**Product**
A hot-pluggable optical transceiver module of the X2 type, 10 Gb/s short reach, for network switches.

**Who needs it and why**
Data-room operators buy switch ports as links are added. They swap a failed module from the front while the switch runs, without tools.

**Function**
- Four XAUI lanes to and from one 850 nm link; 300 m on OM3 fibre; laser Class 1.
- Two SC ports to IEC 61754-4, 12.7 mm apart.

**Host interface** (distances run back from the rear face of the module's front flange)
- Rail for a body 36 mm wide. Its side tongues need slots 0.87 ±0.13 mm high, ending on a hard stop at 16.7 mm.
- Latch windows in the rail's sides: holding edge at 6.5 mm, engagement 1.5 to 2 mm a side.
- Card edge: 2 x 35 contacts at 0.8 mm, 29.2 mm wide, 1.0 mm thick, tip at 75.2 mm, mid-plane 3.2 mm below that of the slots.
- Room: 15 mm high in the rail, 85 mm deep, 45 x 21 mm on the panel, 17 mm in front at rest.

**Loads and handling**
- Latched module holds against 100 N.
- Insertion push up to 80 N; hand pull on the release up to 100 N.
- Release effort under 15 N with the latch unloaded.
- Cannot be pushed home upside down.

**Environment**
- Up to 4 W; host air at 35 °C and 2 m/s blows crosswise over the top. Case 0 to 70 °C.
- The switch must still pass its radio emission limits.
- Mass up to 160 g.

**Volume and cost**
- 100,000 a year.
- USD 9 for mechanical parts and assembly, without optics and electronics.

**Maker**
We assemble optical modules at hand benches, with one screwdriver size. Our toolmakers allow at most two moving side cores in a tool.

## Design

**What the rail and the socket settle**

The host fixes the 36 mm width, the slots, the latch position and the card edge. I measure x back from the flange's rear face and z up from the housing's seam. The latch load gives 50 N per side. A push of 80 N goes into the front and may come back through the card edge. A careless pull puts 100 N on the release. Up to 4 W must reach air that crosses the top.

**Two shells, split through the fibre axes**

A deep tray with a flat lid is the obvious housing, but the round optical barrels would then need separate saddles. I put the seam in the plane of the two optical axes, so each shell holds half of every cradle and the barrels drop in from above. Four M1.6 x 10 screws close the shells, with 4.8 mm of thread in the cover.

The port mouths are the exception. A 2.2 mm deep frame around them belongs wholly to the upper shell, so no seam crosses the openings that guide the plugs.

The rail slots are cut into the cover just below the seam, and the upper shell forms their top. A module turned over presents the square corners of its roof to the tongues. The roof's lead-in therefore stops at 16.3 mm from the centreline. The roof runs 2 mm past the card's tip, so a flat surface meets the roof before the contacts.

**Zinc or aluminium**

Machining two shells cannot fit USD 9. Cast aluminium is lighter, but its dies typically wear out after about 100,000 shots, which is one year here. Zinc dies last several times longer, and zinc fills walls of about 1.2 mm well. The 160 g limit leaves room for it. Both shells are zinc die castings, plated with nickel so that the joints conduct.

**Bringing the heat up to the air**

The serializer chip makes 2 W, so it sits on top of the board, facing the fins. The gap from chip to ceiling is 2.45 mm. A soft pad filling it would cost 2 W x 0.00245 / (3 x 0.000169) = 10 K. A cast pedestal reduces the pad to 1.15 mm when squeezed, and the drop to 4.5 K. A second pad below the board backs it against this squeeze.

Ten gaps, 2.7 mm wide at 5 mm pitch, run across the module with the airflow. The top then has roughly 6,000 mm² of surface. With an assumed 30 W/m²K, 4 W raises it by 4 / (30 x 0.006) = 22 K.

**A latch that lets go under load**

Each side has a rigid zinc catch sliding in a guide in the cover. A pivoting catch would need a pin on each side as well. The catch stands 1.8 mm out. Its rear ramp lets the rail push it in during insertion, while the release stays still.

To release, a wedge on a sliding arm draws the catch inward. A 45° wedge would do this in about 2 mm, but the catch also rubs on the rail and its guide. With dry friction of 0.45 there and 0.25 on the wedge, each newton on the catch would need 2 x 0.45 x tan(45° + 14°) = 1.5 N of pull, so pulling would lock the latch. At 25° the figure is 0.73 N dry, and 0.35 N with the guide and wedge greased to a friction of 0.12 and the rail left dry. The price is stroke: the catch is flush after 4 mm, and I allow 5 mm.

**From fingers to wedge**

A sleeve around the nose is easy to grip between crowded ports. Sleeve and arms in one piece would have to slide in from the front, and then the arms could carry no stop lug, since it would not pass the flange. So the arms are separate, lie between the shells, and snap into the sleeve afterwards.

They are acetal, which slides well on nickel and carries no radio energy out through the flange. Each ends in two prongs, 2.4 x 2.1 mm, so that one arm can take the whole 100 N if its own catch jams. A prong then takes 50 N, with the barb's load 1.65 mm off its centre: 50/5.04 + 50 x 1.65/2.02 = 51 MPa, against a yield of about 65 at room temperature. Prongs 1.7 mm thick would see 78 MPa and might yield. The barbs are undercut by 15°, so the pull draws them into the sleeve. After 5 mm a lug on each arm meets the upper shell, and further pull moves the module without loading the wedges.

A push takes another path. The sleeve closes its 0.3 mm gap to the flange before it reaches the arm tips, 0.4 mm away.

**Holding the SC plugs**

The plug needs hooks that open 0.85 mm. Cast into the shells they would stay bent, so one plastic clip carries all four. A hook 1.05 mm thick and 8.65 mm long is strained by 3 x 0.85 x 1.05 / (2 x 8.65²) = 1.8%. Unfilled PPSU yields at about 7%. The barrels' collars pass the ferrule force into the castings.

**Closing the radio leaks**

The latch needs openings in the flange and sides, so its pockets are walled off from the electronics. Conductive silicone beads, 0.6 mm in rebates 0.45 mm deep, follow that wall. Conductive rings close the barrels, and a strip closes the board's exit. Plated foam, 1 mm thick, seals the flange to the panel.

**Tools and bought parts**

The cover needs no side core, the upper shell one for the port mouths, and the catch one for its spring pocket. The sleeve uses two and the clip one; the arms use none. The sleeve is glass-filled PBT, flame-rated V0. One catch casting serves both sides. Pads, strip, gasket and labels are die-cut. The board is FR4.

Bought items are the laser and receiver assemblies, serializer, rings, gasket paste and screws. The laser has a monitor diode, so that its power can be held within Class 1. Springs are coiled stainless steel.

**Order of assembly**

The cover takes the lower pad, then the greased catches with their springs. Board and soldered optics, with rings and clip on the barrels, go in together, onto two cast pins. The arms follow with their return springs. The upper shell, carrying its gaskets, pad and strip, closes the stack and is screwed down. The sleeve snaps on from the front. It is held out to sink the catches while the flange gasket passes over them. Labels come last.

**Check against the brief**

- *Rail, slots, card edge:* met at nominal size: 36 mm, 0.87 mm, stop at 16.7 mm, card 29.2 x 1.0 mm with its tip at 75.2 mm and its mid-plane 3.65 - 0.435 = 3.2 mm below the slots'. The 2 x 35 contacts, staggered for hot plugging, aren't in the model yet and must be laid out.
- *Latch position:* nominally met; holding face at 6.6 mm for an edge at 6.5 mm, 1.8 mm engagement within 1.5 to 2 mm. Tolerances on that 0.1 mm gap have still to be summed.
- *Room:* met; 13.5 of 15 mm high, 77.2 of 85 mm deep, 40.6 x 18.4 of 45 x 21 mm at the flange, 14.5 of 17 mm in front.
- *Upside down:* not shown. The roof's corners overlap the tongues by at most 0.87 mm, but the rail leaves 15 - 13.5 = 1.5 mm of free height. To be worked out from the rail's heights, and tested in a rail.
- *100 N latched:* to be tested. Bearing on a catch is about 50 / (1.8 x 3.8) = 7 MPa.
- *80 N push:* to be tested. If the card takes it all, each board pin sees 40 / 2.0 = 20 MPa in shear.
- *100 N pull:* to be tested. The prongs have margin at room temperature: 25 MPa while both arms share, and 51 MPa if one catch jams and one arm takes it all. The notched section behind them is not in that sum. The notch and a module at 70 °C, where acetal is much weaker, have still to be worked out. The snap into the sleeve has still to be tried by hand, as these prongs are nearly three times as stiff as 1.7 mm ones.
- *Release effort:* met by sum, about 5.4 N of the 15 N allowed: 1.5 N from each return spring, and 1.9 N x tan 32° from each catch spring. In the panel the squeezed flange gasket also loads the catches; its force must be found, as each newton adds about 0.35 N.
- *Heat:* about 57 °C at the fins by the sum above; to be tested.
- *Mass:* estimated at 143 g, with 150 g as my own upper limit; to be weighed.
- *SC fit, XAUI lanes, reach, Class 1, emissions:* to be tested.
- *Cost:* not costed; parts and assembly must be priced against the USD 9 before release. Cast shells, the shared catch, slide-free arms, one clip and four equal screws serve it.

Some weak spots stay open. Zinc necks go below 1 mm, such as about 0.6 mm between the hook reliefs and the rooms for the arms' lugs; the toolmaker must confirm that they fill, or they must grow. Release under load becomes heavy if the grease is lost, so its life needs a test. The flange gasket must be renewed if the housing is opened. Only the click tells the user that the catches are home; I have yet to ask the buyer if that is enough.

design.py (build123d, millimetres) builds the pieces and their assembly, and ends with product, the parts list, where each made piece names the folder of its shop programs. Its other words: bodies: what moves as one, the first standing still; joins: how the copies of a body hold; joints: a tree, each at 0 in the pose drawn; stops: copies that meet at the end of a range; followers: pushed along until they touch; springs: their two ends; order: each copy with the way it comes from, and how far; show: about six seconds of the product at work; stands: false if it is held, hung or bolted down; part_of: the larger machine; in_place: wound, tied or threaded where it sits; limbs: a latch, tab or flap that bends as part of its piece; yearly: how many are made in a year; spec: the ratings, loads, sizes and flows of such a product; tools: tool points with their payload.

FILE: design.py
"""X2 10 Gb/s short-reach transceiver. In the pieces, x runs back from the flange's rear face, y across,
and z toward the fins from the seam of the two castings, which is the plane of the optical axes."""
from math import copysign, radians, tan

from build123d import *


# Housing
HALF_W, HALF_H = 18, 6.75  # X2 module
COVER_END, ROOF_END = 68.4, 77.2
FLANGE_T, FLANGE_HALF_W, FLANGE_HALF_H, FLANGE_R = 1.3, 20.3, 9.2, 1.2
COVER_R, BODY_R = 0.9, 1.5
LEAD_IN_L, LEAD_IN_H = 1.6, 0.6
LEAD_IN_Y = 16.3  # beyond it the roof ends square, so that the X2 rail stops a module that is upside down
SLOT_X, SLOT_W, SLOT_Y = 16.7, 0.87, 16.8  # guide slot and hard stop of the X2 rail
GAP_X, GAP_W, FIN_PITCH, GAPS, FIN_ROOT = 26.5, 2.7, 5, 10, 2.1
SCREW_XS, SCREW_Y, SCREW_D, SCREW_L = (17, 66.8), 14.6, 1.6, 10
SINK_D, SINK_H = 2, 0.25
SCREW_HOLE, HEAD_ROOM, HEAD_Z = 1.8, 3.7, 5.2  # the heads lie on the fin side
RECESSES, RECESS_DEPTH = ((3.7, 11.9, 16.3), (19.3, 57.4, 8.3)), 0.15
DRAFT, CORE_DRAFT, FACE_DRAFT = 1, 2, 0.5
WALL, WALL_Y, SKIRT_Y, CEILING = 1.2, 15.6, 13.4, 0.9
FLOOR = HALF_H - WALL
ROOM_X, BAY_X, WIDE_X, REAR_X = 6, 12.6, 19.5, 64.9  # optics room, board bay, its full width, rear wall
ROOM_Y, BAY_Y, LEDGE_Y, EXIT_Y = 9.4, 11.2, 13.7, 12.9
CORE, CORE_DEPTH = (12.5, 15, 13.1, 16.8), 4.5  # keeps the cover's side wall thin
BEAD, BEAD_OFFSET, GROOVE_W, GROOVE_DEPTH = 0.6, 0.5, 1.2, 0.45  # seam gasket, squeezed by a quarter

# Duplex SC receptacle, IEC 61754-4
NOSE_X, NOSE_HALF_W, NOSE_HALF_H, NOSE_R, FRAME_X = -13.8, 12.7, 5.3, 0.8, -11.6
PORT_Y, PORT_W, PORT_H, PORT_LEAD = 6.35, 9.05, 7.45, 0.3
KEY_W, KEY_H, KEY_END = 2.1, 0.9, -4.5
FERRULE_D, FERRULE_STOP, BARREL_D, BARREL_X = 2.5, -1, 4.6, -5.5
HOOK_X, HOOK_TIP, HOOK_GAP, HOOK_SPAN = FERRULE_STOP - 6.85, -10.2, 5.7, 7.4  # 7 with the clip's play taken up
HOOK_T, HOOK_H, HOOK_R, EAR_H = 1.05, 3.9, 0.6, 5.2  # the plug's grip lifts a hook by the ears of its head
CLIP_X, CLIP_T, CLIP_HALF_W, CLIP_HALF_H = 0.8, 1.1, PORT_Y + HOOK_SPAN / 2 + HOOK_T, 4.6
COLLAR_D, COLLAR_T, NECK_D, CAN_D, CAN_END = 6.6, 1, 5, 5.4, 9.6
RING_X, RING_CORD, RING_GROOVE_D, RING_GROOVE_W = 4.5, 1, 6.6, 1.4
FLEX_W, FLEX_T, FLEX_END = 5.4, 0.2, 15.8

# Board, with the X2 card edge of 2 x 35 contacts at 0.8
BOARD_X, BOARD_END, BOARD_HALF_W, BOARD_T, BOARD_Z = 13.2, 75.2, 14.6, 1, -4.15
BEVEL, BEVEL_L = 30, 0.5
BOARD_TOP = BOARD_Z + BOARD_T
BOARD_PLAY, PINS, PIN_D, PIN_HOLE = 0.6, ((30, 12.2), (60.8, -12.2)), 1.6, 1.7  # two cast pins alone place the board
CRUSH_XS, CRUSH_Y, CRUSH_H, CRUSH_BITE = (22.5, 62), 13.85, 0.2, 0.04  # four crush ribs clamp it on its ledges
CHIP_X, CHIP_W, CHIP_H, PAD_W = 46, 15, 1.6, 13
SHEET_T, SQUEEZE, SEAL_W, SEAL_L = 1.5, 0.35, 3, 25  # thermal pads and board seal
BACKING_Z = BOARD_Z - SHEET_T + 0.15  # a second pad under the chip keeps the first from bending the board
SEAL_X = (REAR_X + COVER_END) / 2

# Latch
CATCH_X, CATCH_L, CATCH_H, CATCH_Z, CATCH_TIP, CATCH_LAND = 8.6, 4, 3.8, -2, 19.8, 0.7
CATCH_HEEL, CATCH_SEAT, SHOULDER_W, SHOULDER_Y = 12.7, 10.3, 0.8, 13.9
CATCH_FRONT, CATCH_REAR, CATCH_TRAVEL = CATCH_X - CATCH_L / 2, CATCH_X + CATCH_L / 2, CATCH_HEEL - CATCH_SEAT
WING_X, WING_Y, WING_T, CAM_END = 0.3, 15.1, 1, 4.6
STROKE, RAMP, LOST_MOTION, PLAY = 5, 25, 0.1, 0.1
ARM_TIP, ARM_END, ARM_IN, ARM_OUT, ARM_BACK = -12.9, 14.5, 13.7, 15.8, 17
GATE_ROOM = 0.6  # behind the arm's plate, for what is left of its gate
DECK_T, PLATE_T, KEEL_T, KEEL_H, WEDGE_X, NOTCH_R = 1.1, 1.4, 0.8, 1.35, 6.3, 0.7
LUG_X, LUG_END, LUG_Y, TANG_L, TANG_W = 4.7, 9, 12.2, 0.9, 1.4
FORK_X, FORK_H, PRONG_T, BARB_X, BARB_H, UNDERCUT = -3.4, 3.3, 2.4, -11.3, 0.8, 15
SPRING_D, SPRING_WIRE, SPRING_L, SPRING_FREE, SPRING_COILS = 2.2, 0.25, 6.4, 8.6, 11
RETURN_D, RETURN_WIRE, RETURN_L, RETURN_FREE, RETURN_COILS = 2.8, 0.25, 8.8, 11.2, 10
RETURN_X, RETURN_Y, RETURN_Z = 4.7, ARM_IN + PLATE_T / 2, DECK_T + RETURN_D / 2

# Sleeve, gasket and labels
SLEEVE_X, SLEEVE_END, SLEEVE_HALF_W, SLEEVE_HALF_H = -14.5, -FLANGE_T - 0.3, 17.25, 6.7
RIB_X, RIB_PITCH, RIBS, RIB_Y, RIB_R, LIP_R = -10.5, 2.5, 3, 16.85, 1, 1.25  # three ribs behind a larger lip
RIM_T, RIM_HALF_W, RIM_HALF_H = 1.3, 18.2, 7.6
SLEEVE_WALL, SLEEVE_PLAY, SHELF_T = 1.2, 0.15, 1.2
GASKET_T, DIE_CUT_R = 1, 0.5  # the host's panel is to squeeze the gasket by a third
GASKET_HOLE = (2 * HALF_W, 2 * HALF_H, COVER_R)
LABEL_T, LABEL_X, LABEL_L, LABEL_W, STICKER_X, STICKER_W = 0.1, 39, 34, 15.4, 7.7, 6.5

SIDES, UP = (1, -1), (Align.CENTER, Align.CENTER, Align.MIN)
SCREWS = [(x, side * SCREW_Y) for x in SCREW_XS for side in SIDES]
FRONT_ROOMS = ((ROOM_X, BAY_X, ROOM_Y), (BAY_X, WIDE_X, BAY_Y))


def patch(x0, x1, y0, y1):
    return [(x0, y0), (x1, y0), (x1, y1), (x0, y1)]


def stepped(*steps):
    """An outline symmetric about the x axis, from runs of (x0, x1, half width)."""
    half = [(x, y) for x0, x1, y in steps for x in (x0, x1)]
    return [(x, -y) for x, y in half] + half[::-1]


def from_plane(part, z0, z1):
    return Pos(0, 0, z0) * (part if z1 > z0 else part.mirror(Plane.XY))


def drafted(outline, z0, z1, r=0.5, edge=0, angle=CORE_DRAFT):
    """A pocket or pad that narrows from z0 to z1, with corners r and its far edge rounded."""
    with BuildPart() as form:
        with BuildSketch():
            Polygon(*outline, align=None)
        extrude(amount=abs(z1 - z0))
        if angle:
            draft(form.faces().filter_by(Axis.Z, reverse=True), Plane.XY, angle)
        if r:
            fillet(form.edges().filter_by(Plane.XY, reverse=True), r)
        if edge:
            fillet(form.edges().group_by(Axis.Z)[-1], edge)
    return from_plane(form.part, z0, z1)


def bar(x0, x1, half_w, z, r, angle=DRAFT):
    """Half of an outside form, from the seam to z, with its two long edges rounded."""
    with BuildPart() as form:
        add(drafted(stepped((x0, x1, half_w)), 0, abs(z), r=0, angle=angle))
        fillet(form.edges().group_by(Axis.Z)[-1].filter_by(Axis.X), r)
    return from_plane(form.part, 0, z)


def pair(form):
    return [form, form.mirror(Plane.XZ)]


def chip_outline():
    return stepped((CHIP_X - CHIP_W / 2, CHIP_X + CHIP_W / 2, CHIP_W / 2))


def seam_band(width, thickness):
    # Follows the wall between the electronics and the latch, and on along the side
    room, bay, wall = (y + BEAD_OFFSET for y in (ROOM_Y, BAY_Y, WALL_Y))
    front, wide = BAY_X - BEAD_OFFSET, WIDE_X - BEAD_OFFSET
    with BuildPart() as band:
        with BuildSketch():
            with BuildLine():
                FilletPolyline((ROOM_X + 0.3, room), (front, room), (front, bay), (wide, bay), (wide, wall), (REAR_X, wall), radius=0.8)
                offset(amount=width / 2)
            make_face()
        extrude(amount=thickness, dir=(0, 0, 1))
    return band.part


def shared_pockets(way):
    # In both castings: ports, hook reliefs, clip groove and cradles
    port, swing, back = PORT_W / 2 + 0.07, HOOK_SPAN / 2 + HOOK_T + 0.85, CLIP_X + CLIP_T + PLAY
    relief = [(HOOK_TIP - 0.6, PORT_Y - swing), (CLIP_X + 1, PORT_Y - swing), (CLIP_X + 1, CLIP_HALF_W),
              (HOOK_X + 1, PORT_Y + swing), (HOOK_TIP - 0.6, PORT_Y + swing)]
    groove = stepped((CLIP_X - 0.05, back, CLIP_HALF_W + PLAY), (back, back + COLLAR_T + 0.05, PORT_Y + COLLAR_D / 2 + 0.3))
    with BuildPart() as cradle:
        with BuildSketch(Plane.XY):
            with Locations((RING_X, PORT_Y)):
                Rectangle(ROOM_X - CLIP_X - CLIP_T, NECK_D / 2 + 0.05, align=(Align.CENTER, Align.MIN))
                Rectangle(RING_GROOVE_W, RING_GROOVE_D / 2, align=(Align.CENTER, Align.MIN))
        revolve(axis=Axis((0, PORT_Y, 0), (1, 0, 0)))
    return [
        *pair(drafted(patch(FRAME_X - 0.2, CLIP_X + 1, PORT_Y - port, PORT_Y + port), 0, way * PORT_H / 2, r=0, angle=DRAFT)),
        *pair(drafted(relief, 0, way * (EAR_H / 2 + 0.2), r=0.3, angle=DRAFT)),
        drafted(groove, 0, way * (CLIP_HALF_H + PLAY), r=0.4, edge=0.3, angle=DRAFT),
        *pair(cradle.part),
    ]


def cover_outside():
    with BuildPart() as outside:
        add(bar(-FLANGE_T / 2, COVER_END, HALF_W, -HALF_H, COVER_R))
        add(drafted(stepped((NOSE_X, COVER_END, HALF_W + 0.01)), 0, -HALF_H, r=1.2, angle=DRAFT), mode=Mode.INTERSECT)
        with BuildSketch(Plane.XZ):  # lead-in
            Polygon((COVER_END - LEAD_IN_L, -HALF_H), (COVER_END, -HALF_H), (COVER_END, LEAD_IN_H - HALF_H), align=None)
        extrude(amount=HALF_W, both=True, mode=Mode.SUBTRACT)
        add(bar(-FLANGE_T, 0, FLANGE_HALF_W, -FLANGE_HALF_H, FLANGE_R, FACE_DRAFT))
        add(bar(FRAME_X + 0.05, -FLANGE_T / 2, NOSE_HALF_W, -NOSE_HALF_H, NOSE_R))
        for recess in RECESSES:
            add(drafted(stepped(recess), -HALF_H, RECESS_DEPTH - HALF_H, r=0.8, angle=0), mode=Mode.SUBTRACT)
        with Locations(*[(x, y, -HALF_H) for x, y in SCREWS]):
            Cone(SINK_D / 2, SINK_D / 2 - SINK_H, SINK_H, align=UP, mode=Mode.SUBTRACT)
    return outside.part


def latch_seat():
    # Catch guide with the step that stops its shoulder, rooms for its cam and wing, and the arm's way through the flange
    bed, wall, gap = CATCH_Z - CATCH_H / 2 - PLAY, ARM_BACK + PLAY, 0.12
    front, rear, seat, stop = CATCH_FRONT - gap, CATCH_REAR + gap, CATCH_SEAT - 0.04, SHOULDER_Y + 0.04
    guide = [(front, seat), (rear + SHOULDER_W, seat), (rear + SHOULDER_W, stop), (rear, stop), (rear, HALF_W + 1), (front, HALF_W + 1)]
    cam = [(WING_X - 0.25, wall), (WING_X - 0.25, WING_Y - CATCH_TRAVEL - PLAY), (CAM_END + 0.25, seat)]
    return [
        drafted(guide, 0, bed, r=0.2, angle=DRAFT),
        drafted([*cam, (CAM_END + 0.25, wall)], 0, bed, r=0.3, angle=DRAFT),
        drafted([*cam, (CATCH_X, seat), (CATCH_X, wall)], 0, CATCH_Z - WING_T / 2 - 0.15, r=0.3, angle=DRAFT),
        drafted(patch(-FLANGE_T - 1, WING_X + 1, ARM_IN - PLAY, wall), 0, -KEEL_H, r=0, angle=DRAFT),
    ]


def make_cover(tapped=True):
    with BuildPart() as cover:
        add(cover_outside())
        add(shared_pockets(-1), mode=Mode.SUBTRACT)
        # board seat with its way out at the rear, the room under it, the seat of the lower pad, and the pins
        add(drafted(stepped((WIDE_X, REAR_X, WALL_Y), (REAR_X, COVER_END + 1, EXIT_Y)), 0, BOARD_Z, r=0.6, edge=0.3), mode=Mode.SUBTRACT)
        add(drafted(stepped(*FRONT_ROOMS, (WIDE_X, REAR_X - 0.5, LEDGE_Y)), 0, -FLOOR, r=0.6, edge=0.4), mode=Mode.SUBTRACT)
        add(drafted(chip_outline(), -FLOOR, BACKING_Z, r=1, angle=10))
        for x, y in PINS:
            add(drafted(patch(x - 1.3, x + 1.3, y - copysign(1.3, y), copysign(WALL_Y, y)), -FLOOR, BOARD_Z, r=1))
        with Locations(*[(x, y, BOARD_Z) for x, y in PINS]):
            Cone(PIN_D / 2, PIN_D / 2 - 0.06, BOARD_T + 0.4, align=UP)
        add(pair(drafted(patch(SLOT_X, COVER_END + 1, SLOT_Y, HALF_W + 1), 0, -SLOT_W, r=0.3)), mode=Mode.SUBTRACT)
        for pocket in (*latch_seat(), drafted(patch(*CORE), 0, -CORE_DEPTH)):
            add(pair(pocket), mode=Mode.SUBTRACT)
        if tapped:
            with Locations(*SCREWS):
                Hole(SCREW_D / 2)
    return cover.part


def body_outside():
    with BuildPart() as outside:
        add(bar(-FLANGE_T / 2, ROOF_END, HALF_W, HALF_H, BODY_R))
        gap = drafted(stepped((-GAP_W / 2, GAP_W / 2, HALF_W + 2)), HALF_H, FIN_ROOT, r=0.8, edge=0.4)
        with Locations(*[(GAP_X + n * FIN_PITCH, 0) for n in range(GAPS)]):
            add(gap, mode=Mode.SUBTRACT)
        # screw seats: notches at the front, and bosses between the fins at the rear
        front, rear, room = *SCREW_XS, HEAD_ROOM / 2
        add(pair(drafted(patch(front - room, front + room, SCREW_Y - room, HALF_W + 3), HALF_H, HEAD_Z, r=1.6)), mode=Mode.SUBTRACT)
        add(pair(drafted(patch(rear - 2.1, rear + 2.1, SCREW_Y - 2.1, SCREW_Y + 2.1), FIN_ROOT, HEAD_Z, r=1)))
        with Locations(*[(rear, side * SCREW_Y, HEAD_Z) for side in SIDES]):
            Cone(room, room + PLAY, HALF_H - HEAD_Z, align=UP, mode=Mode.SUBTRACT)
        add(bar(-FLANGE_T, 0, FLANGE_HALF_W, FLANGE_HALF_H, FLANGE_R, FACE_DRAFT))
        add(bar(NOSE_X, -FLANGE_T / 2, NOSE_HALF_W, NOSE_HALF_H, NOSE_R))
    return outside.part


def port_mouths():
    with BuildPart() as mouths:
        with BuildSketch(Plane.YZ.offset(NOSE_X)):
            with Locations((PORT_Y, 0), (-PORT_Y, 0)):
                Rectangle(PORT_W, PORT_H)
                Rectangle(KEY_W, PORT_H / 2 + KEY_H, align=(Align.CENTER, Align.MIN))
        extrude(amount=FRAME_X - NOSE_X + 0.3)
        with BuildSketch(Plane.YZ.offset(NOSE_X)):
            with Locations((PORT_Y, 0), (-PORT_Y, 0)):
                Rectangle(PORT_W + 2 * PORT_LEAD, PORT_H + 2 * PORT_LEAD)
        extrude(amount=PORT_LEAD, taper=45)
    return mouths.part


def arm_channel():
    # Its front step meets the lug and ends the stroke; the steps beside the plate's slot seat the return spring, behind a lead-in
    inner, outer, end, top = ARM_IN - 0.15, ARM_BACK + PLAY, ARM_END + 0.2, RETURN_Z + RETURN_D / 2 + 0.15
    step, roof, coil_room = LUG_X - STROKE, DECK_T + 0.15, RETURN_D / 2 + 0.15
    deck = [(-FLANGE_T - 1, inner), (step, inner), (step, LUG_Y - 0.3), (LUG_END + 0.3, LUG_Y - 0.3), (LUG_END + 0.3, inner),
            (end, inner), (end, outer), (-FLANGE_T - 1, outer)]
    with BuildPart() as channel:
        add(drafted(deck, 0, roof, r=0.2, angle=DRAFT))
        add(drafted(patch(-FLANGE_T - 1, end, inner, 2 * RETURN_Y - inner), 0, top, r=0.2, angle=DRAFT))
        add(drafted(patch(RETURN_X - 0.06, ARM_END + GATE_ROOM, RETURN_Y - coil_room, RETURN_Y + coil_room), 0, top, r=0.2, angle=DRAFT))
        with BuildSketch(Plane.XZ.offset(-RETURN_Y)):
            Polygon((RETURN_X - 0.6, roof), (RETURN_X + 0.3, roof), (RETURN_X + 0.3, roof + 0.9), align=None)
        extrude(amount=RETURN_D / 2, both=True)
    return channel.part


def make_body():
    key, skirt_end = KEY_W / 2 + 0.07, BOARD_TOP + CRUSH_H
    with BuildPart() as body:
        add(body_outside())
        add(shared_pockets(1), mode=Mode.SUBTRACT)
        add(pair(drafted(patch(FRAME_X - 0.2, KEY_END, PORT_Y - key, PORT_Y + key), 0, PORT_H / 2 + KEY_H, r=0, angle=DRAFT)), mode=Mode.SUBTRACT)
        add(bar(NOSE_X, FRAME_X, NOSE_HALF_W, -NOSE_HALF_H, NOSE_R))  # the port frame is in one piece
        add(port_mouths(), mode=Mode.SUBTRACT)
        with BuildSketch(Plane.XZ):  # lead-in over the host's shield
            Polygon((ROOF_END - LEAD_IN_L, 0), (ROOF_END, 0), (ROOF_END, LEAD_IN_H), align=None)
        extrude(amount=LEAD_IN_Y, both=True, mode=Mode.SUBTRACT)
        # rooms over the optics and the board, arm channels, and the rebates of the seam gaskets
        room = stepped((ROOM_X, BAY_X, ROOM_Y), (BAY_X, WIDE_X + 0.5, BAY_Y), (WIDE_X + 0.5, GAP_X - 3, SKIRT_Y))
        add(drafted(room, 0, FLOOR - 0.3, r=0.7, edge=0.4), mode=Mode.SUBTRACT)
        add(drafted(stepped((WIDE_X + 2, REAR_X, SKIRT_Y)), 0, CEILING, r=0.7, edge=0.4), mode=Mode.SUBTRACT)
        add(pair(arm_channel()), mode=Mode.SUBTRACT)
        rebate = stepped((ROOM_X, BAY_X - BEAD_OFFSET, ROOM_Y + BEAD_OFFSET), (BAY_X - BEAD_OFFSET, WIDE_X - BEAD_OFFSET, BAY_Y + BEAD_OFFSET),
                         (WIDE_X - BEAD_OFFSET, WIDE_X + 2, SKIRT_Y))
        add([drafted(rebate, 0, GROOVE_DEPTH, r=0, angle=0), *pair(seam_band(GROOVE_W, GROOVE_DEPTH))], mode=Mode.SUBTRACT)
        # skirts that nest in the cover, their crush ribs, the tongue for the board seal, and the heat pedestal
        add(pair(drafted(patch(WIDE_X + 0.5, REAR_X - 0.15, SKIRT_Y, WALL_Y - PLAY), 0, skirt_end, r=0.6)))
        for x in CRUSH_XS:
            add(pair(drafted(patch(x - 0.6, x + 0.6, CRUSH_Y - 0.25, CRUSH_Y + 0.25), skirt_end, BOARD_TOP - CRUSH_BITE, r=0, angle=30)))
        add(drafted(stepped((REAR_X, COVER_END, EXIT_Y - PLAY)), 0, BOARD_TOP + SHEET_T - SQUEEZE, r=0.4))
        add(drafted(chip_outline(), CEILING, BOARD_TOP + CHIP_H + SHEET_T - SQUEEZE, r=1, angle=10))
        with Locations(*SCREWS):  # cored
            Cone(SCREW_HOLE / 2 + 0.15, SCREW_HOLE / 2, HEAD_Z, align=UP, mode=Mode.SUBTRACT)
    return body.part


def on_ramp(y, lead=0):
    """The point at y on the ramp of the arm's wedge, or so far ahead of it."""
    return WEDGE_X - lead - (y - ARM_IN) / tan(radians(RAMP)), y


def catch_pocket():
    # Room for the spring
    with BuildPart() as pocket:
        with BuildSketch(Plane((CATCH_X, CATCH_HEEL, 0), z_dir=(0, 1, 0))):
            Circle(SPRING_D / 2 + 0.19)
        extrude(amount=SPRING_L - CATCH_TRAVEL, taper=CORE_DRAFT)
    return pocket.part


def make_catch():
    """Symmetric about z = 0, so that one casting serves both sides."""
    block = [(CATCH_FRONT, CATCH_HEEL), (CATCH_REAR + SHOULDER_W, CATCH_HEEL), (CATCH_REAR + SHOULDER_W, SHOULDER_Y), (CATCH_REAR, SHOULDER_Y),
             (CATCH_REAR, HALF_W - PLAY), (CATCH_FRONT + CATCH_LAND, CATCH_TIP), (CATCH_FRONT, CATCH_TIP)]
    # the wing and the cam that it carries
    inner, outer, crest = CATCH_HEEL + 0.3, ARM_BACK - 0.3, ARM_BACK - KEEL_T - PLAY
    foot = ARM_IN + (WEDGE_X - LOST_MOTION - CAM_END) * tan(radians(RAMP))
    wing = [(WING_X, WING_Y), (CAM_END, inner), (CATCH_X, inner), (CATCH_X, outer), (WING_X, outer)]
    cam = [(WING_X, WING_Y), (CAM_END, inner), (CAM_END, foot), on_ramp(crest, LOST_MOTION), (WING_X, crest)]
    with BuildPart() as catch:
        for outline, height in ((block, CATCH_H), (wing, WING_T), (cam, CATCH_H)):
            add(drafted(outline, 0, height / 2, r=0.2, angle=DRAFT))
        mirror(about=Plane.XY)
        add(catch_pocket(), mode=Mode.SUBTRACT)
    return catch.part

def cam_room():
    # Takes the catch's cam out of the arm's keel, and leaves the wedge; the corner that carries the pull is rounded ahead of the cam
    keel, front = ARM_BACK - KEEL_T, WING_X - NOTCH_R
    with BuildPart() as room:
        with BuildSketch(Plane.XZ):
            Polygon(*[(x, y - ARM_IN) for x, y in ((front, ARM_IN - 1), on_ramp(ARM_IN - 1), on_ramp(keel), (front, keel))], align=None)
        extrude(amount=KEEL_H + 1, dir=(0, -1, 0))
        fillet(room.edges().filter_by(Axis.Z).group_by(Axis.X)[0].sort_by(Axis.Y)[-1], NOTCH_R)
    return room.part


def make_arm():
    """Its y points to the fins and its z outward."""
    # Keel, deck, the fork that snaps into the sleeve, and the plate whose tangs keep the return spring
    front, rear, top = RETURN_X - PLAY, RETURN_X + RETURN_L, RETURN_Z + RETURN_D / 2
    barb, crest = BARB_X - 0.05, FORK_H + BARB_H
    keel = [(-FLANGE_T, -KEEL_H), (WEDGE_X, -KEEL_H), (WEDGE_X, 0), (ARM_END, 0)]
    deck = [*keel, (ARM_END, DECK_T), (-FLANGE_T, DECK_T)]
    prong = [(-FLANGE_T, FORK_H), (barb, FORK_H), (barb + BARB_H * tan(radians(UNDERCUT)), crest), (barb - 0.3, crest), (ARM_TIP, FORK_H - PLAY)]
    fork = prong + [(x, -y) for x, y in prong[::-1]]
    tang = [(0, TANG_W / 2), (TANG_L, TANG_W / 4), (TANG_L, -TANG_W / 4), (0, -TANG_W / 2)]
    plate = [(ARM_END, top), (rear, top), *[(rear - x, RETURN_Z + y) for x, y in tang], (rear, DECK_T),
             (front, DECK_T), *[(front + x, RETURN_Z - y) for x, y in tang], (front, top), (front - 3, top)]
    with BuildPart() as arm:
        for outline, y in ((deck, ARM_BACK), (deck + fork, ARM_OUT), (keel + plate + fork, ARM_IN + PLATE_T), (patch(LUG_X, LUG_END, 0, DECK_T), LUG_Y)):
            add(drafted(outline, 0, y - ARM_IN, r=0, angle=FACE_DRAFT))
        with BuildSketch():
            with Locations((ARM_TIP, 0)):
                SlotOverall(2 * (FORK_X - ARM_TIP), 2 * (FORK_H - PRONG_T))
        extrude(amount=ARM_BACK - ARM_IN, mode=Mode.SUBTRACT)
        add(cam_room(), mode=Mode.SUBTRACT)
    return arm.part


def make_mirrored_arm():
    return make_arm().mirror(Plane.XZ)


def sleeve_outside():
    lip = SLEEVE_X + LIP_R
    with BuildPart() as outside:
        with BuildSketch() as plan:
            Polygon(*stepped((SLEEVE_X, lip, RIB_Y), (lip, SLEEVE_END - RIM_T / 2, SLEEVE_HALF_W)), align=None)
            with Locations(*[(lip, side * RIB_Y) for side in SIDES]):
                Circle(LIP_R)
            with Locations(*[(RIB_X + n * RIB_PITCH, side * RIB_Y) for n in range(RIBS) for side in SIDES]):
                Circle(RIB_R)
            fillet(plan.vertices().filter_by(lambda v: abs(abs(v.Y) - SLEEVE_HALF_W) < 0.01 and v.X < SLEEVE_END - RIM_T), 0.4)
        extrude(amount=SLEEVE_HALF_H)
        draft(outside.faces().filter_by(Axis.Z, reverse=True), Plane.XY, FACE_DRAFT)
        fillet(outside.edges().group_by(Axis.Z)[-1].filter_by(lambda e: e.center().X < SLEEVE_END - RIM_T), 0.8)
        add(bar(SLEEVE_END - RIM_T, SLEEVE_END, RIM_HALF_W, RIM_HALF_H, FLANGE_R, FACE_DRAFT))
        mirror(about=Plane.XY)
    return outside.part


def sleeve_cores():
    # The hollow with shelves round each fork, drawn out rearward, and four pins that undercut the shelves' ends, drawn out forward
    bore_w, bore_h = NOSE_HALF_W + SLEEVE_PLAY, NOSE_HALF_H + SLEEVE_PLAY
    length, side, shelf = SLEEVE_END - SLEEVE_X, ARM_OUT + 0.3, FORK_H + 0.2
    rear = Plane((SLEEVE_END, 0, 0), x_dir=(0, 1, 0), z_dir=(-1, 0, 0))
    with BuildPart() as hollow:
        with BuildSketch(rear):
            RectangleRounded(2 * (bore_w + PLAY), 2 * (bore_h + PLAY), NOSE_R)
        extrude(amount=length, taper=FACE_DRAFT)
        for low, high in ((-bore_h, -shelf - SHELF_T), (-shelf, shelf), (shelf + SHELF_T, bore_h)):
            with BuildSketch(rear):
                with Locations((0, (low + high) / 2)):
                    RectangleRounded(2 * side, high - low, 0.3)
            extrude(amount=length - SLEEVE_WALL, taper=FACE_DRAFT)
    ledge = [(BARB_X + (abs(z) - FORK_H) * tan(radians(UNDERCUT)), z) for z in (bore_h, 0, -bore_h)]
    with BuildPart() as pins:
        with BuildSketch(Plane.YZ.offset(SLEEVE_X)):
            with GridLocations(ARM_IN + side - PLAY, 2 * shelf + SHELF_T, 2, 2):
                Rectangle(side - ARM_IN + 2 * PLAY, SHELF_T + 0.8)
        extrude(amount=length, taper=FACE_DRAFT)
        with BuildSketch(Plane.XZ):
            Polygon(*ledge, (0, -bore_h), (0, bore_h), align=None)
        extrude(amount=HALF_W, both=True, mode=Mode.SUBTRACT)
    return hollow.part, pins.part


def make_sleeve():
    with BuildPart() as sleeve:
        add(sleeve_outside())
        add(sleeve_cores(), mode=Mode.SUBTRACT)
    return sleeve.part


def clip_bores():
    with BuildPart() as bores:
        with BuildSketch(Plane.YZ.offset(CLIP_X)):
            with Locations((PORT_Y, 0), (-PORT_Y, 0)):
                Circle(BARREL_D / 2 + 0.05)
        extrude(amount=CLIP_T)
    return bores.part


def hooks(outline):
    return [[(x, port * PORT_Y + side * y) for x, y in outline][::-side] for port in SIDES for side in SIDES]


def make_clip():
    # Four hooks for two SC plugs, IEC 61754-4
    barb, inner, outer = HOOK_GAP / 2, HOOK_SPAN / 2, HOOK_SPAN / 2 + HOOK_T
    nose = [(HOOK_X - 0.6, barb), (HOOK_TIP, inner), (HOOK_TIP, outer - 0.5), (HOOK_X, outer - 0.15)]
    plate = stepped((CLIP_X, CLIP_X + CLIP_T, CLIP_HALF_W))
    with BuildPart() as clip:
        with BuildSketch() as comb:
            Polygon(*plate, align=None)
            for hook in hooks([(CLIP_X, inner), (HOOK_X, inner), (HOOK_X, barb), *nose, (HOOK_X + 1, outer), (CLIP_X, outer)]):
                Polygon(*hook, align=None)
            fillet(comb.vertices().filter_by(lambda v: abs(v.X - CLIP_X) < 0.01 and abs(v.Y) < CLIP_HALF_W - 0.01), HOOK_R)
            fillet(comb.vertices().group_by(Axis.X)[-1], 0.3)
        extrude(amount=HOOK_H / 2)
        with BuildSketch():
            for ear in hooks([(HOOK_X, barb + 0.3), (HOOK_X - 0.3, barb), *nose]):
                Polygon(*ear, align=None)
        extrude(amount=EAR_H / 2)
        add(drafted(plate, HOOK_H / 2, CLIP_HALF_H, r=0.4, edge=0.3, angle=DRAFT))
        mirror(about=Plane.XY)
        add(clip_bores(), mode=Mode.SUBTRACT)
    return clip.part


def board_outline():
    wide, neck, card = WIDE_X + BOARD_PLAY, REAR_X - BOARD_PLAY, COVER_END + 0.4
    return stepped((BOARD_X, wide, BAY_Y - BOARD_PLAY), (wide, neck, BOARD_HALF_W), (neck, card, EXIT_Y - BOARD_PLAY), (card, BOARD_END, BOARD_HALF_W))


def board_plan():
    with BuildSketch() as plan:
        Polygon(*board_outline(), align=None)
        fillet(plan.vertices(), 0.5)
    return plan.sketch


def make_board():
    drop = BEVEL_L * tan(radians(BEVEL))
    with BuildPart() as board:
        extrude(board_plan(), amount=BOARD_T, dir=(0, 0, 1))
        with BuildSketch(Plane.XZ):  # bevels of the card edge
            Polygon((BOARD_END - BEVEL_L, 0), (BOARD_END, 0), (BOARD_END, drop), align=None)
            Polygon((BOARD_END - BEVEL_L, BOARD_T), (BOARD_END, BOARD_T - drop), (BOARD_END, BOARD_T), align=None)
        extrude(amount=BOARD_HALF_W, both=True, mode=Mode.SUBTRACT)
        with Locations(*PINS):
            Hole(PIN_HOLE / 2)
    return board.part


def make_optic():
    # Transmitter or receiver: ferrule barrel, collar, neck, TO-46 can and flex
    collar = CLIP_X + CLIP_T
    runs = ((BARREL_X, collar, BARREL_D), (collar, collar + COLLAR_T, COLLAR_D), (collar + COLLAR_T, ROOM_X + 0.3, NECK_D), (ROOM_X + 0.3, CAN_END, CAN_D))
    bore = [(CAN_END, 0), (FERRULE_STOP + 1, 0), (FERRULE_STOP + 1, 0.4), (FERRULE_STOP, 0.4), (FERRULE_STOP, FERRULE_D / 2),
            (BARREL_X + 0.4, FERRULE_D / 2), (BARREL_X, FERRULE_D / 2 + 0.4)]
    with BuildPart() as optic:
        with BuildSketch():
            Polygon(*[(x, d / 2) for x0, x1, d in runs for x in (x0, x1)], *bore, align=None)
        revolve(axis=Axis.X)
        with BuildSketch(Plane.XZ) as flex:
            Polygon((CAN_END, CAN_D / 2), (CAN_END, BOARD_TOP), (FLEX_END, BOARD_TOP), (FLEX_END, BOARD_TOP + FLEX_T),
                    (CAN_END + FLEX_T, BOARD_TOP + FLEX_T), (CAN_END + FLEX_T, CAN_D / 2), align=None)
            fillet(flex.vertices().sort_by_distance((CAN_END + FLEX_T, BOARD_TOP + FLEX_T))[0], 1)
            fillet(flex.vertices().sort_by_distance((CAN_END, BOARD_TOP))[0], 1 + FLEX_T)
        extrude(amount=FLEX_W / 2, both=True)
    return optic.part


def make_gasket():
    with BuildPart() as gasket:
        with BuildSketch():
            RectangleRounded(2 * (FLANGE_HALF_W - PLAY), 2 * (FLANGE_HALF_H - PLAY), FLANGE_R)
            RectangleRounded(*GASKET_HOLE, mode=Mode.SUBTRACT)
        extrude(amount=GASKET_T)
    return gasket.part


def make_seam_gasket():
    return Pos(0, 0, -BEAD / 2) * seam_band(BEAD, BEAD)


def coil(outer, wire, length):
    with BuildPart() as spring:
        with BuildSketch():
            Circle(outer / 2)
            Circle(outer / 2 - wire, mode=Mode.SUBTRACT)
        extrude(amount=length)
    return spring.part


def make_spring():
    return coil(SPRING_D, SPRING_WIRE, SPRING_L)


def make_return_spring():
    return coil(RETURN_D, RETURN_WIRE, RETURN_L)


def flat(length, width, thickness, r=DIE_CUT_R):
    with BuildPart() as piece:
        with BuildSketch():
            RectangleRounded(length, width, r)
        extrude(amount=thickness)
    return piece.part


def make_thermal_pad():
    return flat(PAD_W, PAD_W, SHEET_T)


def make_board_seal():
    return flat(SEAL_W, SEAL_L, SHEET_T)


def make_label():
    return flat(LABEL_L, LABEL_W, LABEL_T)


def make_sticker():
    return flat(STICKER_W, STICKER_W, LABEL_T)


def make_chip():
    return flat(CHIP_W, CHIP_W, CHIP_H, 0.2)


def make_ring():
    with BuildPart() as ring:
        Torus((NECK_D + RING_CORD) / 2, RING_CORD / 2)
    return ring.part


def make_screw():
    """ISO 7045 pan head."""
    with BuildPart() as screw:
        with BuildSketch():
            Circle(1.6)
        extrude(amount=1.3)
        fillet(screw.edges().sort_by(Axis.Z)[-1], 0.6)
        with BuildSketch(Plane.XY.offset(1.3)):
            Rectangle(1.6, 0.4)
            Rectangle(0.4, 1.6)
        extrude(amount=-0.8, mode=Mode.SUBTRACT)
        with BuildSketch():
            Circle(SCREW_D / 2)
        extrude(amount=-SCREW_L)
        chamfer(screw.edges().sort_by(Axis.Z)[0], 0.2)
    return screw.part


POSE = Pos(0, 0, FLANGE_HALF_W) * Rot(-90, 0, 0)


def at(x, y, z):
    return [x, z, FLANGE_HALF_W - y]


if __name__ == "__main__":
    catch, spring, optic, ring, screw = make_catch(), make_spring(), make_optic(), make_ring(), make_screw()
    turned = {1: Rot(0, 0, 0), -1: Rot(180, 0, 0)}
    assembly = Compound(children=[
        POSE * make_cover(),  # Cover-1
        POSE * make_body(),  # Finned body-1
        POSE * make_sleeve(),  # Release sleeve-1
        POSE * Pos(0, -ARM_IN, 0) * Rot(90, 0, 0) * make_arm(),  # Latch arm-1
        POSE * Pos(0, ARM_IN, 0) * Rot(-90, 0, 0) * make_mirrored_arm(),  # Mirrored latch arm-1
        *[POSE * Pos(0, 0, CATCH_Z) * turned[s] * catch for s in SIDES],  # Catch
        *[POSE * Pos(CATCH_X, s * CATCH_SEAT, CATCH_Z) * Rot(-90 * s, 0, 0) * spring for s in SIDES],  # Catch spring
        *[POSE * Pos(RETURN_X, s * RETURN_Y, RETURN_Z) * Rot(0, 90, 0) * make_return_spring() for s in SIDES],  # Return spring
        POSE * make_clip(),  # SC clip-1
        POSE * Pos(0, PORT_Y, 0) * optic,  # Transmitter-1
        POSE * Pos(0, -PORT_Y, 0) * optic,  # Receiver-1
        *[POSE * Pos(RING_X, s * PORT_Y, 0) * Rot(0, 90, 0) * ring for s in SIDES],  # EMI ring
        POSE * Pos(0, 0, BOARD_Z) * make_board(),  # Board-1
        POSE * Pos(CHIP_X, 0, BOARD_TOP) * make_chip(),  # Serializer chip-1
        *[POSE * Pos(CHIP_X, 0, z) * make_thermal_pad() for z in (BOARD_TOP + CHIP_H, BACKING_Z)],  # Thermal pad
        POSE * Pos(SEAL_X, 0, BOARD_TOP) * make_board_seal(),  # Board EMI strip-1
        *[POSE * Pos(0, 0, GROOVE_DEPTH - BEAD / 2) * turned[s] * make_seam_gasket() for s in SIDES],  # Seam gasket
        POSE * Plane.YZ.location * make_gasket(),  # EMI gasket-1
        *[POSE * Pos(x, y, HEAD_Z) * screw for x, y in SCREWS],  # Screw
        POSE * Pos(LABEL_X, 0, RECESS_DEPTH - HALF_H - LABEL_T) * make_label(),  # Label-1
        POSE * Pos(STICKER_X, 0, RECESS_DEPTH - HALF_H - LABEL_T) * make_sticker(),  # Sticker-1
    ])

FINS, FRONT, REAR = [0, 1, 0], [-1, 0, 0], [1, 0, 0]
LATCH_SIDES = list(enumerate(SIDES, 1))
ARMS = {1: "Mirrored latch arm-1", 2: "Latch arm-1"}
HOOKS, HOOK_SWING = [(port * PORT_Y + side * HOOK_SPAN / 2, side) for port in SIDES for side in SIDES], 6
product = {
    "name": "X2 10 Gb/s short-reach optical transceiver",
    "yearly": 100000,
    "pieces": {
        "Cover": {"folder": "cover", "material": "zinc", "finish": "nickel"},
        "Finned body": {"folder": "body", "material": "zinc", "finish": "nickel"},
        "Release sleeve": {"folder": "sleeve", "material": "PBT-GF30 V0", "finish": "black plastic"},
        "Latch arm": {"folder": "arm", "material": "acetal (POM)", "finish": "black plastic"},
        "Mirrored latch arm": {"folder": "mirrored_arm", "material": "acetal (POM)", "finish": "black plastic"},
        "Catch": {"folder": "catch", "material": "zinc", "finish": "nickel"},
        "Catch spring": {"folder": "spring", "material": "stainless steel 304", "finish": "stainless steel"},
        "Return spring": {"folder": "return_spring", "material": "stainless steel 304", "finish": "stainless steel"},
        "SC clip": {"folder": "clip", "material": "PPSU", "finish": "black plastic"},
        "Board": {"folder": "board", "material": "FR4", "finish": "green plastic"},
        # pads, strip and gasket are filled or plated grades, which their process sheets name
        "Thermal pad": {"folder": "thermal_pad", "material": "silicone", "finish": "light grey rubber"},
        "Board EMI strip": {"folder": "board_seal", "material": "silicone", "finish": "dark grey rubber"},
        "EMI gasket": {"folder": "gasket", "material": "foam", "finish": "#4a4a40 rubber"},
        "Label": {"folder": "label", "material": "PET", "finish": "white plastic"},
        "Sticker": {"folder": "sticker", "material": "PET", "finish": "white plastic"},
        "Transmitter": {"bought": "10G 850 nm VCSEL TOSA, SC barrel, with monitor diode and flex, 0.03 W", "finish": "#b8862e plastic", "grams": 0.8},
        "Receiver": {"bought": "10G 850 nm PIN-TIA ROSA, SC barrel, with flex, 3.3 V 0.12 W", "finish": "#b8862e plastic", "grams": 0.8},
        "Serializer chip": {"bought": "XAUI to 10G serial PHY chip, BGA-196 15 x 15, 2 W", "finish": "black plastic", "grams": 0.7},
        "EMI ring": {"bought": "conductive silicone O-ring 5 x 1", "material": "silicone", "finish": "dark grey rubber", "grams": 0.03},
        "Seam gasket": {"bought": "form-in-place conductive silicone bead 0.6 x 0.6", "material": "silicone", "finish": "dark grey rubber", "grams": 0.05},
        "Screw": {"bought": "ISO7045 M1.6x10"},  # bought with a locking patch on the thread
    },
    "bodies": {"housing": ["Cover-1"], "sleeve": ["Release sleeve-1", *ARMS.values()], "catch 1": ["Catch-1"], "catch 2": ["Catch-2"]},
    "joins": [
        *[[arm, "Release sleeve-1", "snap"] for arm in ARMS.values()],
        *[[f"Seam gasket-{n}", "Finned body-1", "glue"] for n, s in LATCH_SIDES],
        ["Serializer chip-1", "Board-1", "solder"], ["Transmitter-1", "Board-1", "solder"], ["Receiver-1", "Board-1", "solder"],
        ["Thermal pad-1", "Finned body-1", "glue"], ["Thermal pad-2", "Cover-1", "glue"], ["Board EMI strip-1", "Finned body-1", "glue"],
        ["EMI gasket-1", "Finned body-1", "glue"], ["EMI gasket-1", "Cover-1", "glue"], ["Label-1", "Cover-1", "glue"], ["Sticker-1", "Cover-1", "glue"],
    ],
    "joints": [
        {"name": "release", "type": "slide", "on": "housing", "moves": "sleeve", "at": at(SLEEVE_END, 0, 0), "axis": FRONT, "range": [0, STROKE]},
        *[{"name": f"catch {n}", "type": "slide", "on": "housing", "moves": f"catch {n}", "at": at(CATCH_X, s * HALF_W, CATCH_Z),
           "axis": [0, 0, s], "range": [0, CATCH_TRAVEL]} for n, s in LATCH_SIDES],
    ],
    "stops": [
        {"joint": "release", "at": 0, "between": ["Latch arm-1", "Cover-1"]},
        {"joint": "release", "at": STROKE, "between": ["Latch arm-1", "Finned body-1"]},
        *[{"joint": f"catch {n}", "at": end, "between": [f"Catch-{n}", "Cover-1"]} for n, s in LATCH_SIDES for end in (0, CATCH_TRAVEL)],
    ],
    "followers": [{"joint": f"catch {n}", "between": [f"Catch-{n}", ARMS[n]], "toward": -1} for n, s in LATCH_SIDES],
    "limbs": [{"name": f"hook {n}", "of": "SC clip-1", "box": [[HOOK_TIP - 1, y - 1.2, -HOOK_H], [CLIP_X - PLAY, y + 1.2, HOOK_H]],
               "at": at(CLIP_X, y, 0), "axis": [0, -side, 0], "range": [0, HOOK_SWING]} for n, (y, side) in enumerate(HOOKS, 1)],
    "springs": [
        *[{"copy": f"Catch spring-{n}", "from": ["housing", at(CATCH_X, s * CATCH_SEAT, CATCH_Z)],
           "to": [f"catch {n}", at(CATCH_X, s * (CATCH_SEAT + SPRING_L), CATCH_Z)]} for n, s in LATCH_SIDES],
        *[{"copy": f"Return spring-{n}", "from": ["housing", at(RETURN_X, s * RETURN_Y, RETURN_Z)],
           "to": ["sleeve", at(RETURN_X + RETURN_L, s * RETURN_Y, RETURN_Z)]} for n, s in LATCH_SIDES],
    ],
    # each spring is squeezed as it is laid in, a return spring is sprung in between its tangs, and the sleeve is held out while the gasket passes the catches
    "order": [
        {"put": ["Cover-1"]},
        {"put": ["Thermal pad-2"], "from": FINS, "travel": 10},
        *[step for n, s in LATCH_SIDES for step in (
            {"group": f"catch {n}", "steps": [{"put": [f"Catch-{n}"]}, {"put": [f"Catch spring-{n}"], "from": [0, 0, s], "travel": 8}]},
            {"put": [f"@catch {n}"], "from": FINS, "travel": 12, "grease": "5 mg of PTFE grease on the guide's walls and on the cam"})],
        {"group": "optics", "steps": [
            {"put": ["Transmitter-1", "Receiver-1"]},
            {"put": ["EMI ring-1", "EMI ring-2"], "from": FRONT, "travel": 14},
            {"put": ["SC clip-1"], "from": FRONT, "travel": 12}]},
        {"group": "electronics", "steps": [
            {"put": ["Board-1"]},
            {"put": ["Serializer chip-1"], "from": FINS, "travel": 10},
            {"put": ["@optics"], "from": FINS, "travel": 12}]},
        {"put": ["@electronics"], "from": FINS, "travel": 15},
        *[step for n, s in LATCH_SIDES for step in (
            {"group": f"arm {n}", "steps": [{"put": [ARMS[n]]}, {"put": [f"Return spring-{n}"], "from": FINS, "travel": 6}]},
            {"put": [f"@arm {n}"], "from": FINS, "travel": 10})],
        {"group": "lid", "steps": [
            {"put": ["Finned body-1"]},
            {"put": ["Seam gasket-1", "Seam gasket-2"], "in_place": "poured"},
            {"put": ["Thermal pad-1", "Board EMI strip-1"], "from": [0, -1, 0], "travel": 10}]},
        {"put": ["@lid"], "from": FINS, "travel": 20},
        {"put": [f"Screw-{n}" for n in range(1, len(SCREWS) + 1)], "from": FINS, "travel": 20},
        {"put": ["Release sleeve-1"], "from": FRONT, "travel": 16},
        {"put": ["EMI gasket-1"], "from": REAR, "travel": 80},
        {"put": ["Label-1", "Sticker-1"], "from": [0, -1, 0], "travel": 8},
    ],
    "show": [{"move": {"release": STROKE}, "seconds": 1.5}, {"move": {"release": 0}, "seconds": 1},
             {"move": {"release": STROKE}, "seconds": 2}, {"move": {"release": 0}, "seconds": 1.5}],
    "stands": False,
    "part_of": "network switch",

    "spec": {
        "mates": [["Cover-1", "X2 module"], ["Board-1", "X2 70-contact card edge"], ["Finned body-1", "SC duplex receptacle"]],
        "swap": {"pull": FRONT, "grip": "Release sleeve-1", "release": "release", "tools": False},
        "air": {"in": [0, 0, 1], "watts": 4, "rise": 10, "m_s": 2},
        "volts": 3.3, "watts": 4, "grams": 150,  # mass and watts are upper limits; the host also gives 1.2 V, which carries a share of the watts
        "work": [{"drive": "release", "by": "finger", "out": "catch 1", "travel": CATCH_TIP - HALF_W}],
        # a hand's pull on the sleeve, the push of insertion, and the latched retention shared by the catches
        "loads": [{"joint": "release", "newtons": 100},
                  {"on": "Release sleeve-1", "newtons": 80, "way": REAR, "at": at(SLEEVE_X, 0, SLEEVE_HALF_H - 0.8)},
                  *[{"on": f"Catch-{n}", "newtons": 50, "way": REAR, "at": at(CATCH_FRONT, s * (HALF_W + 1), CATCH_Z)} for n, s in LATCH_SIDES]],
    },
}
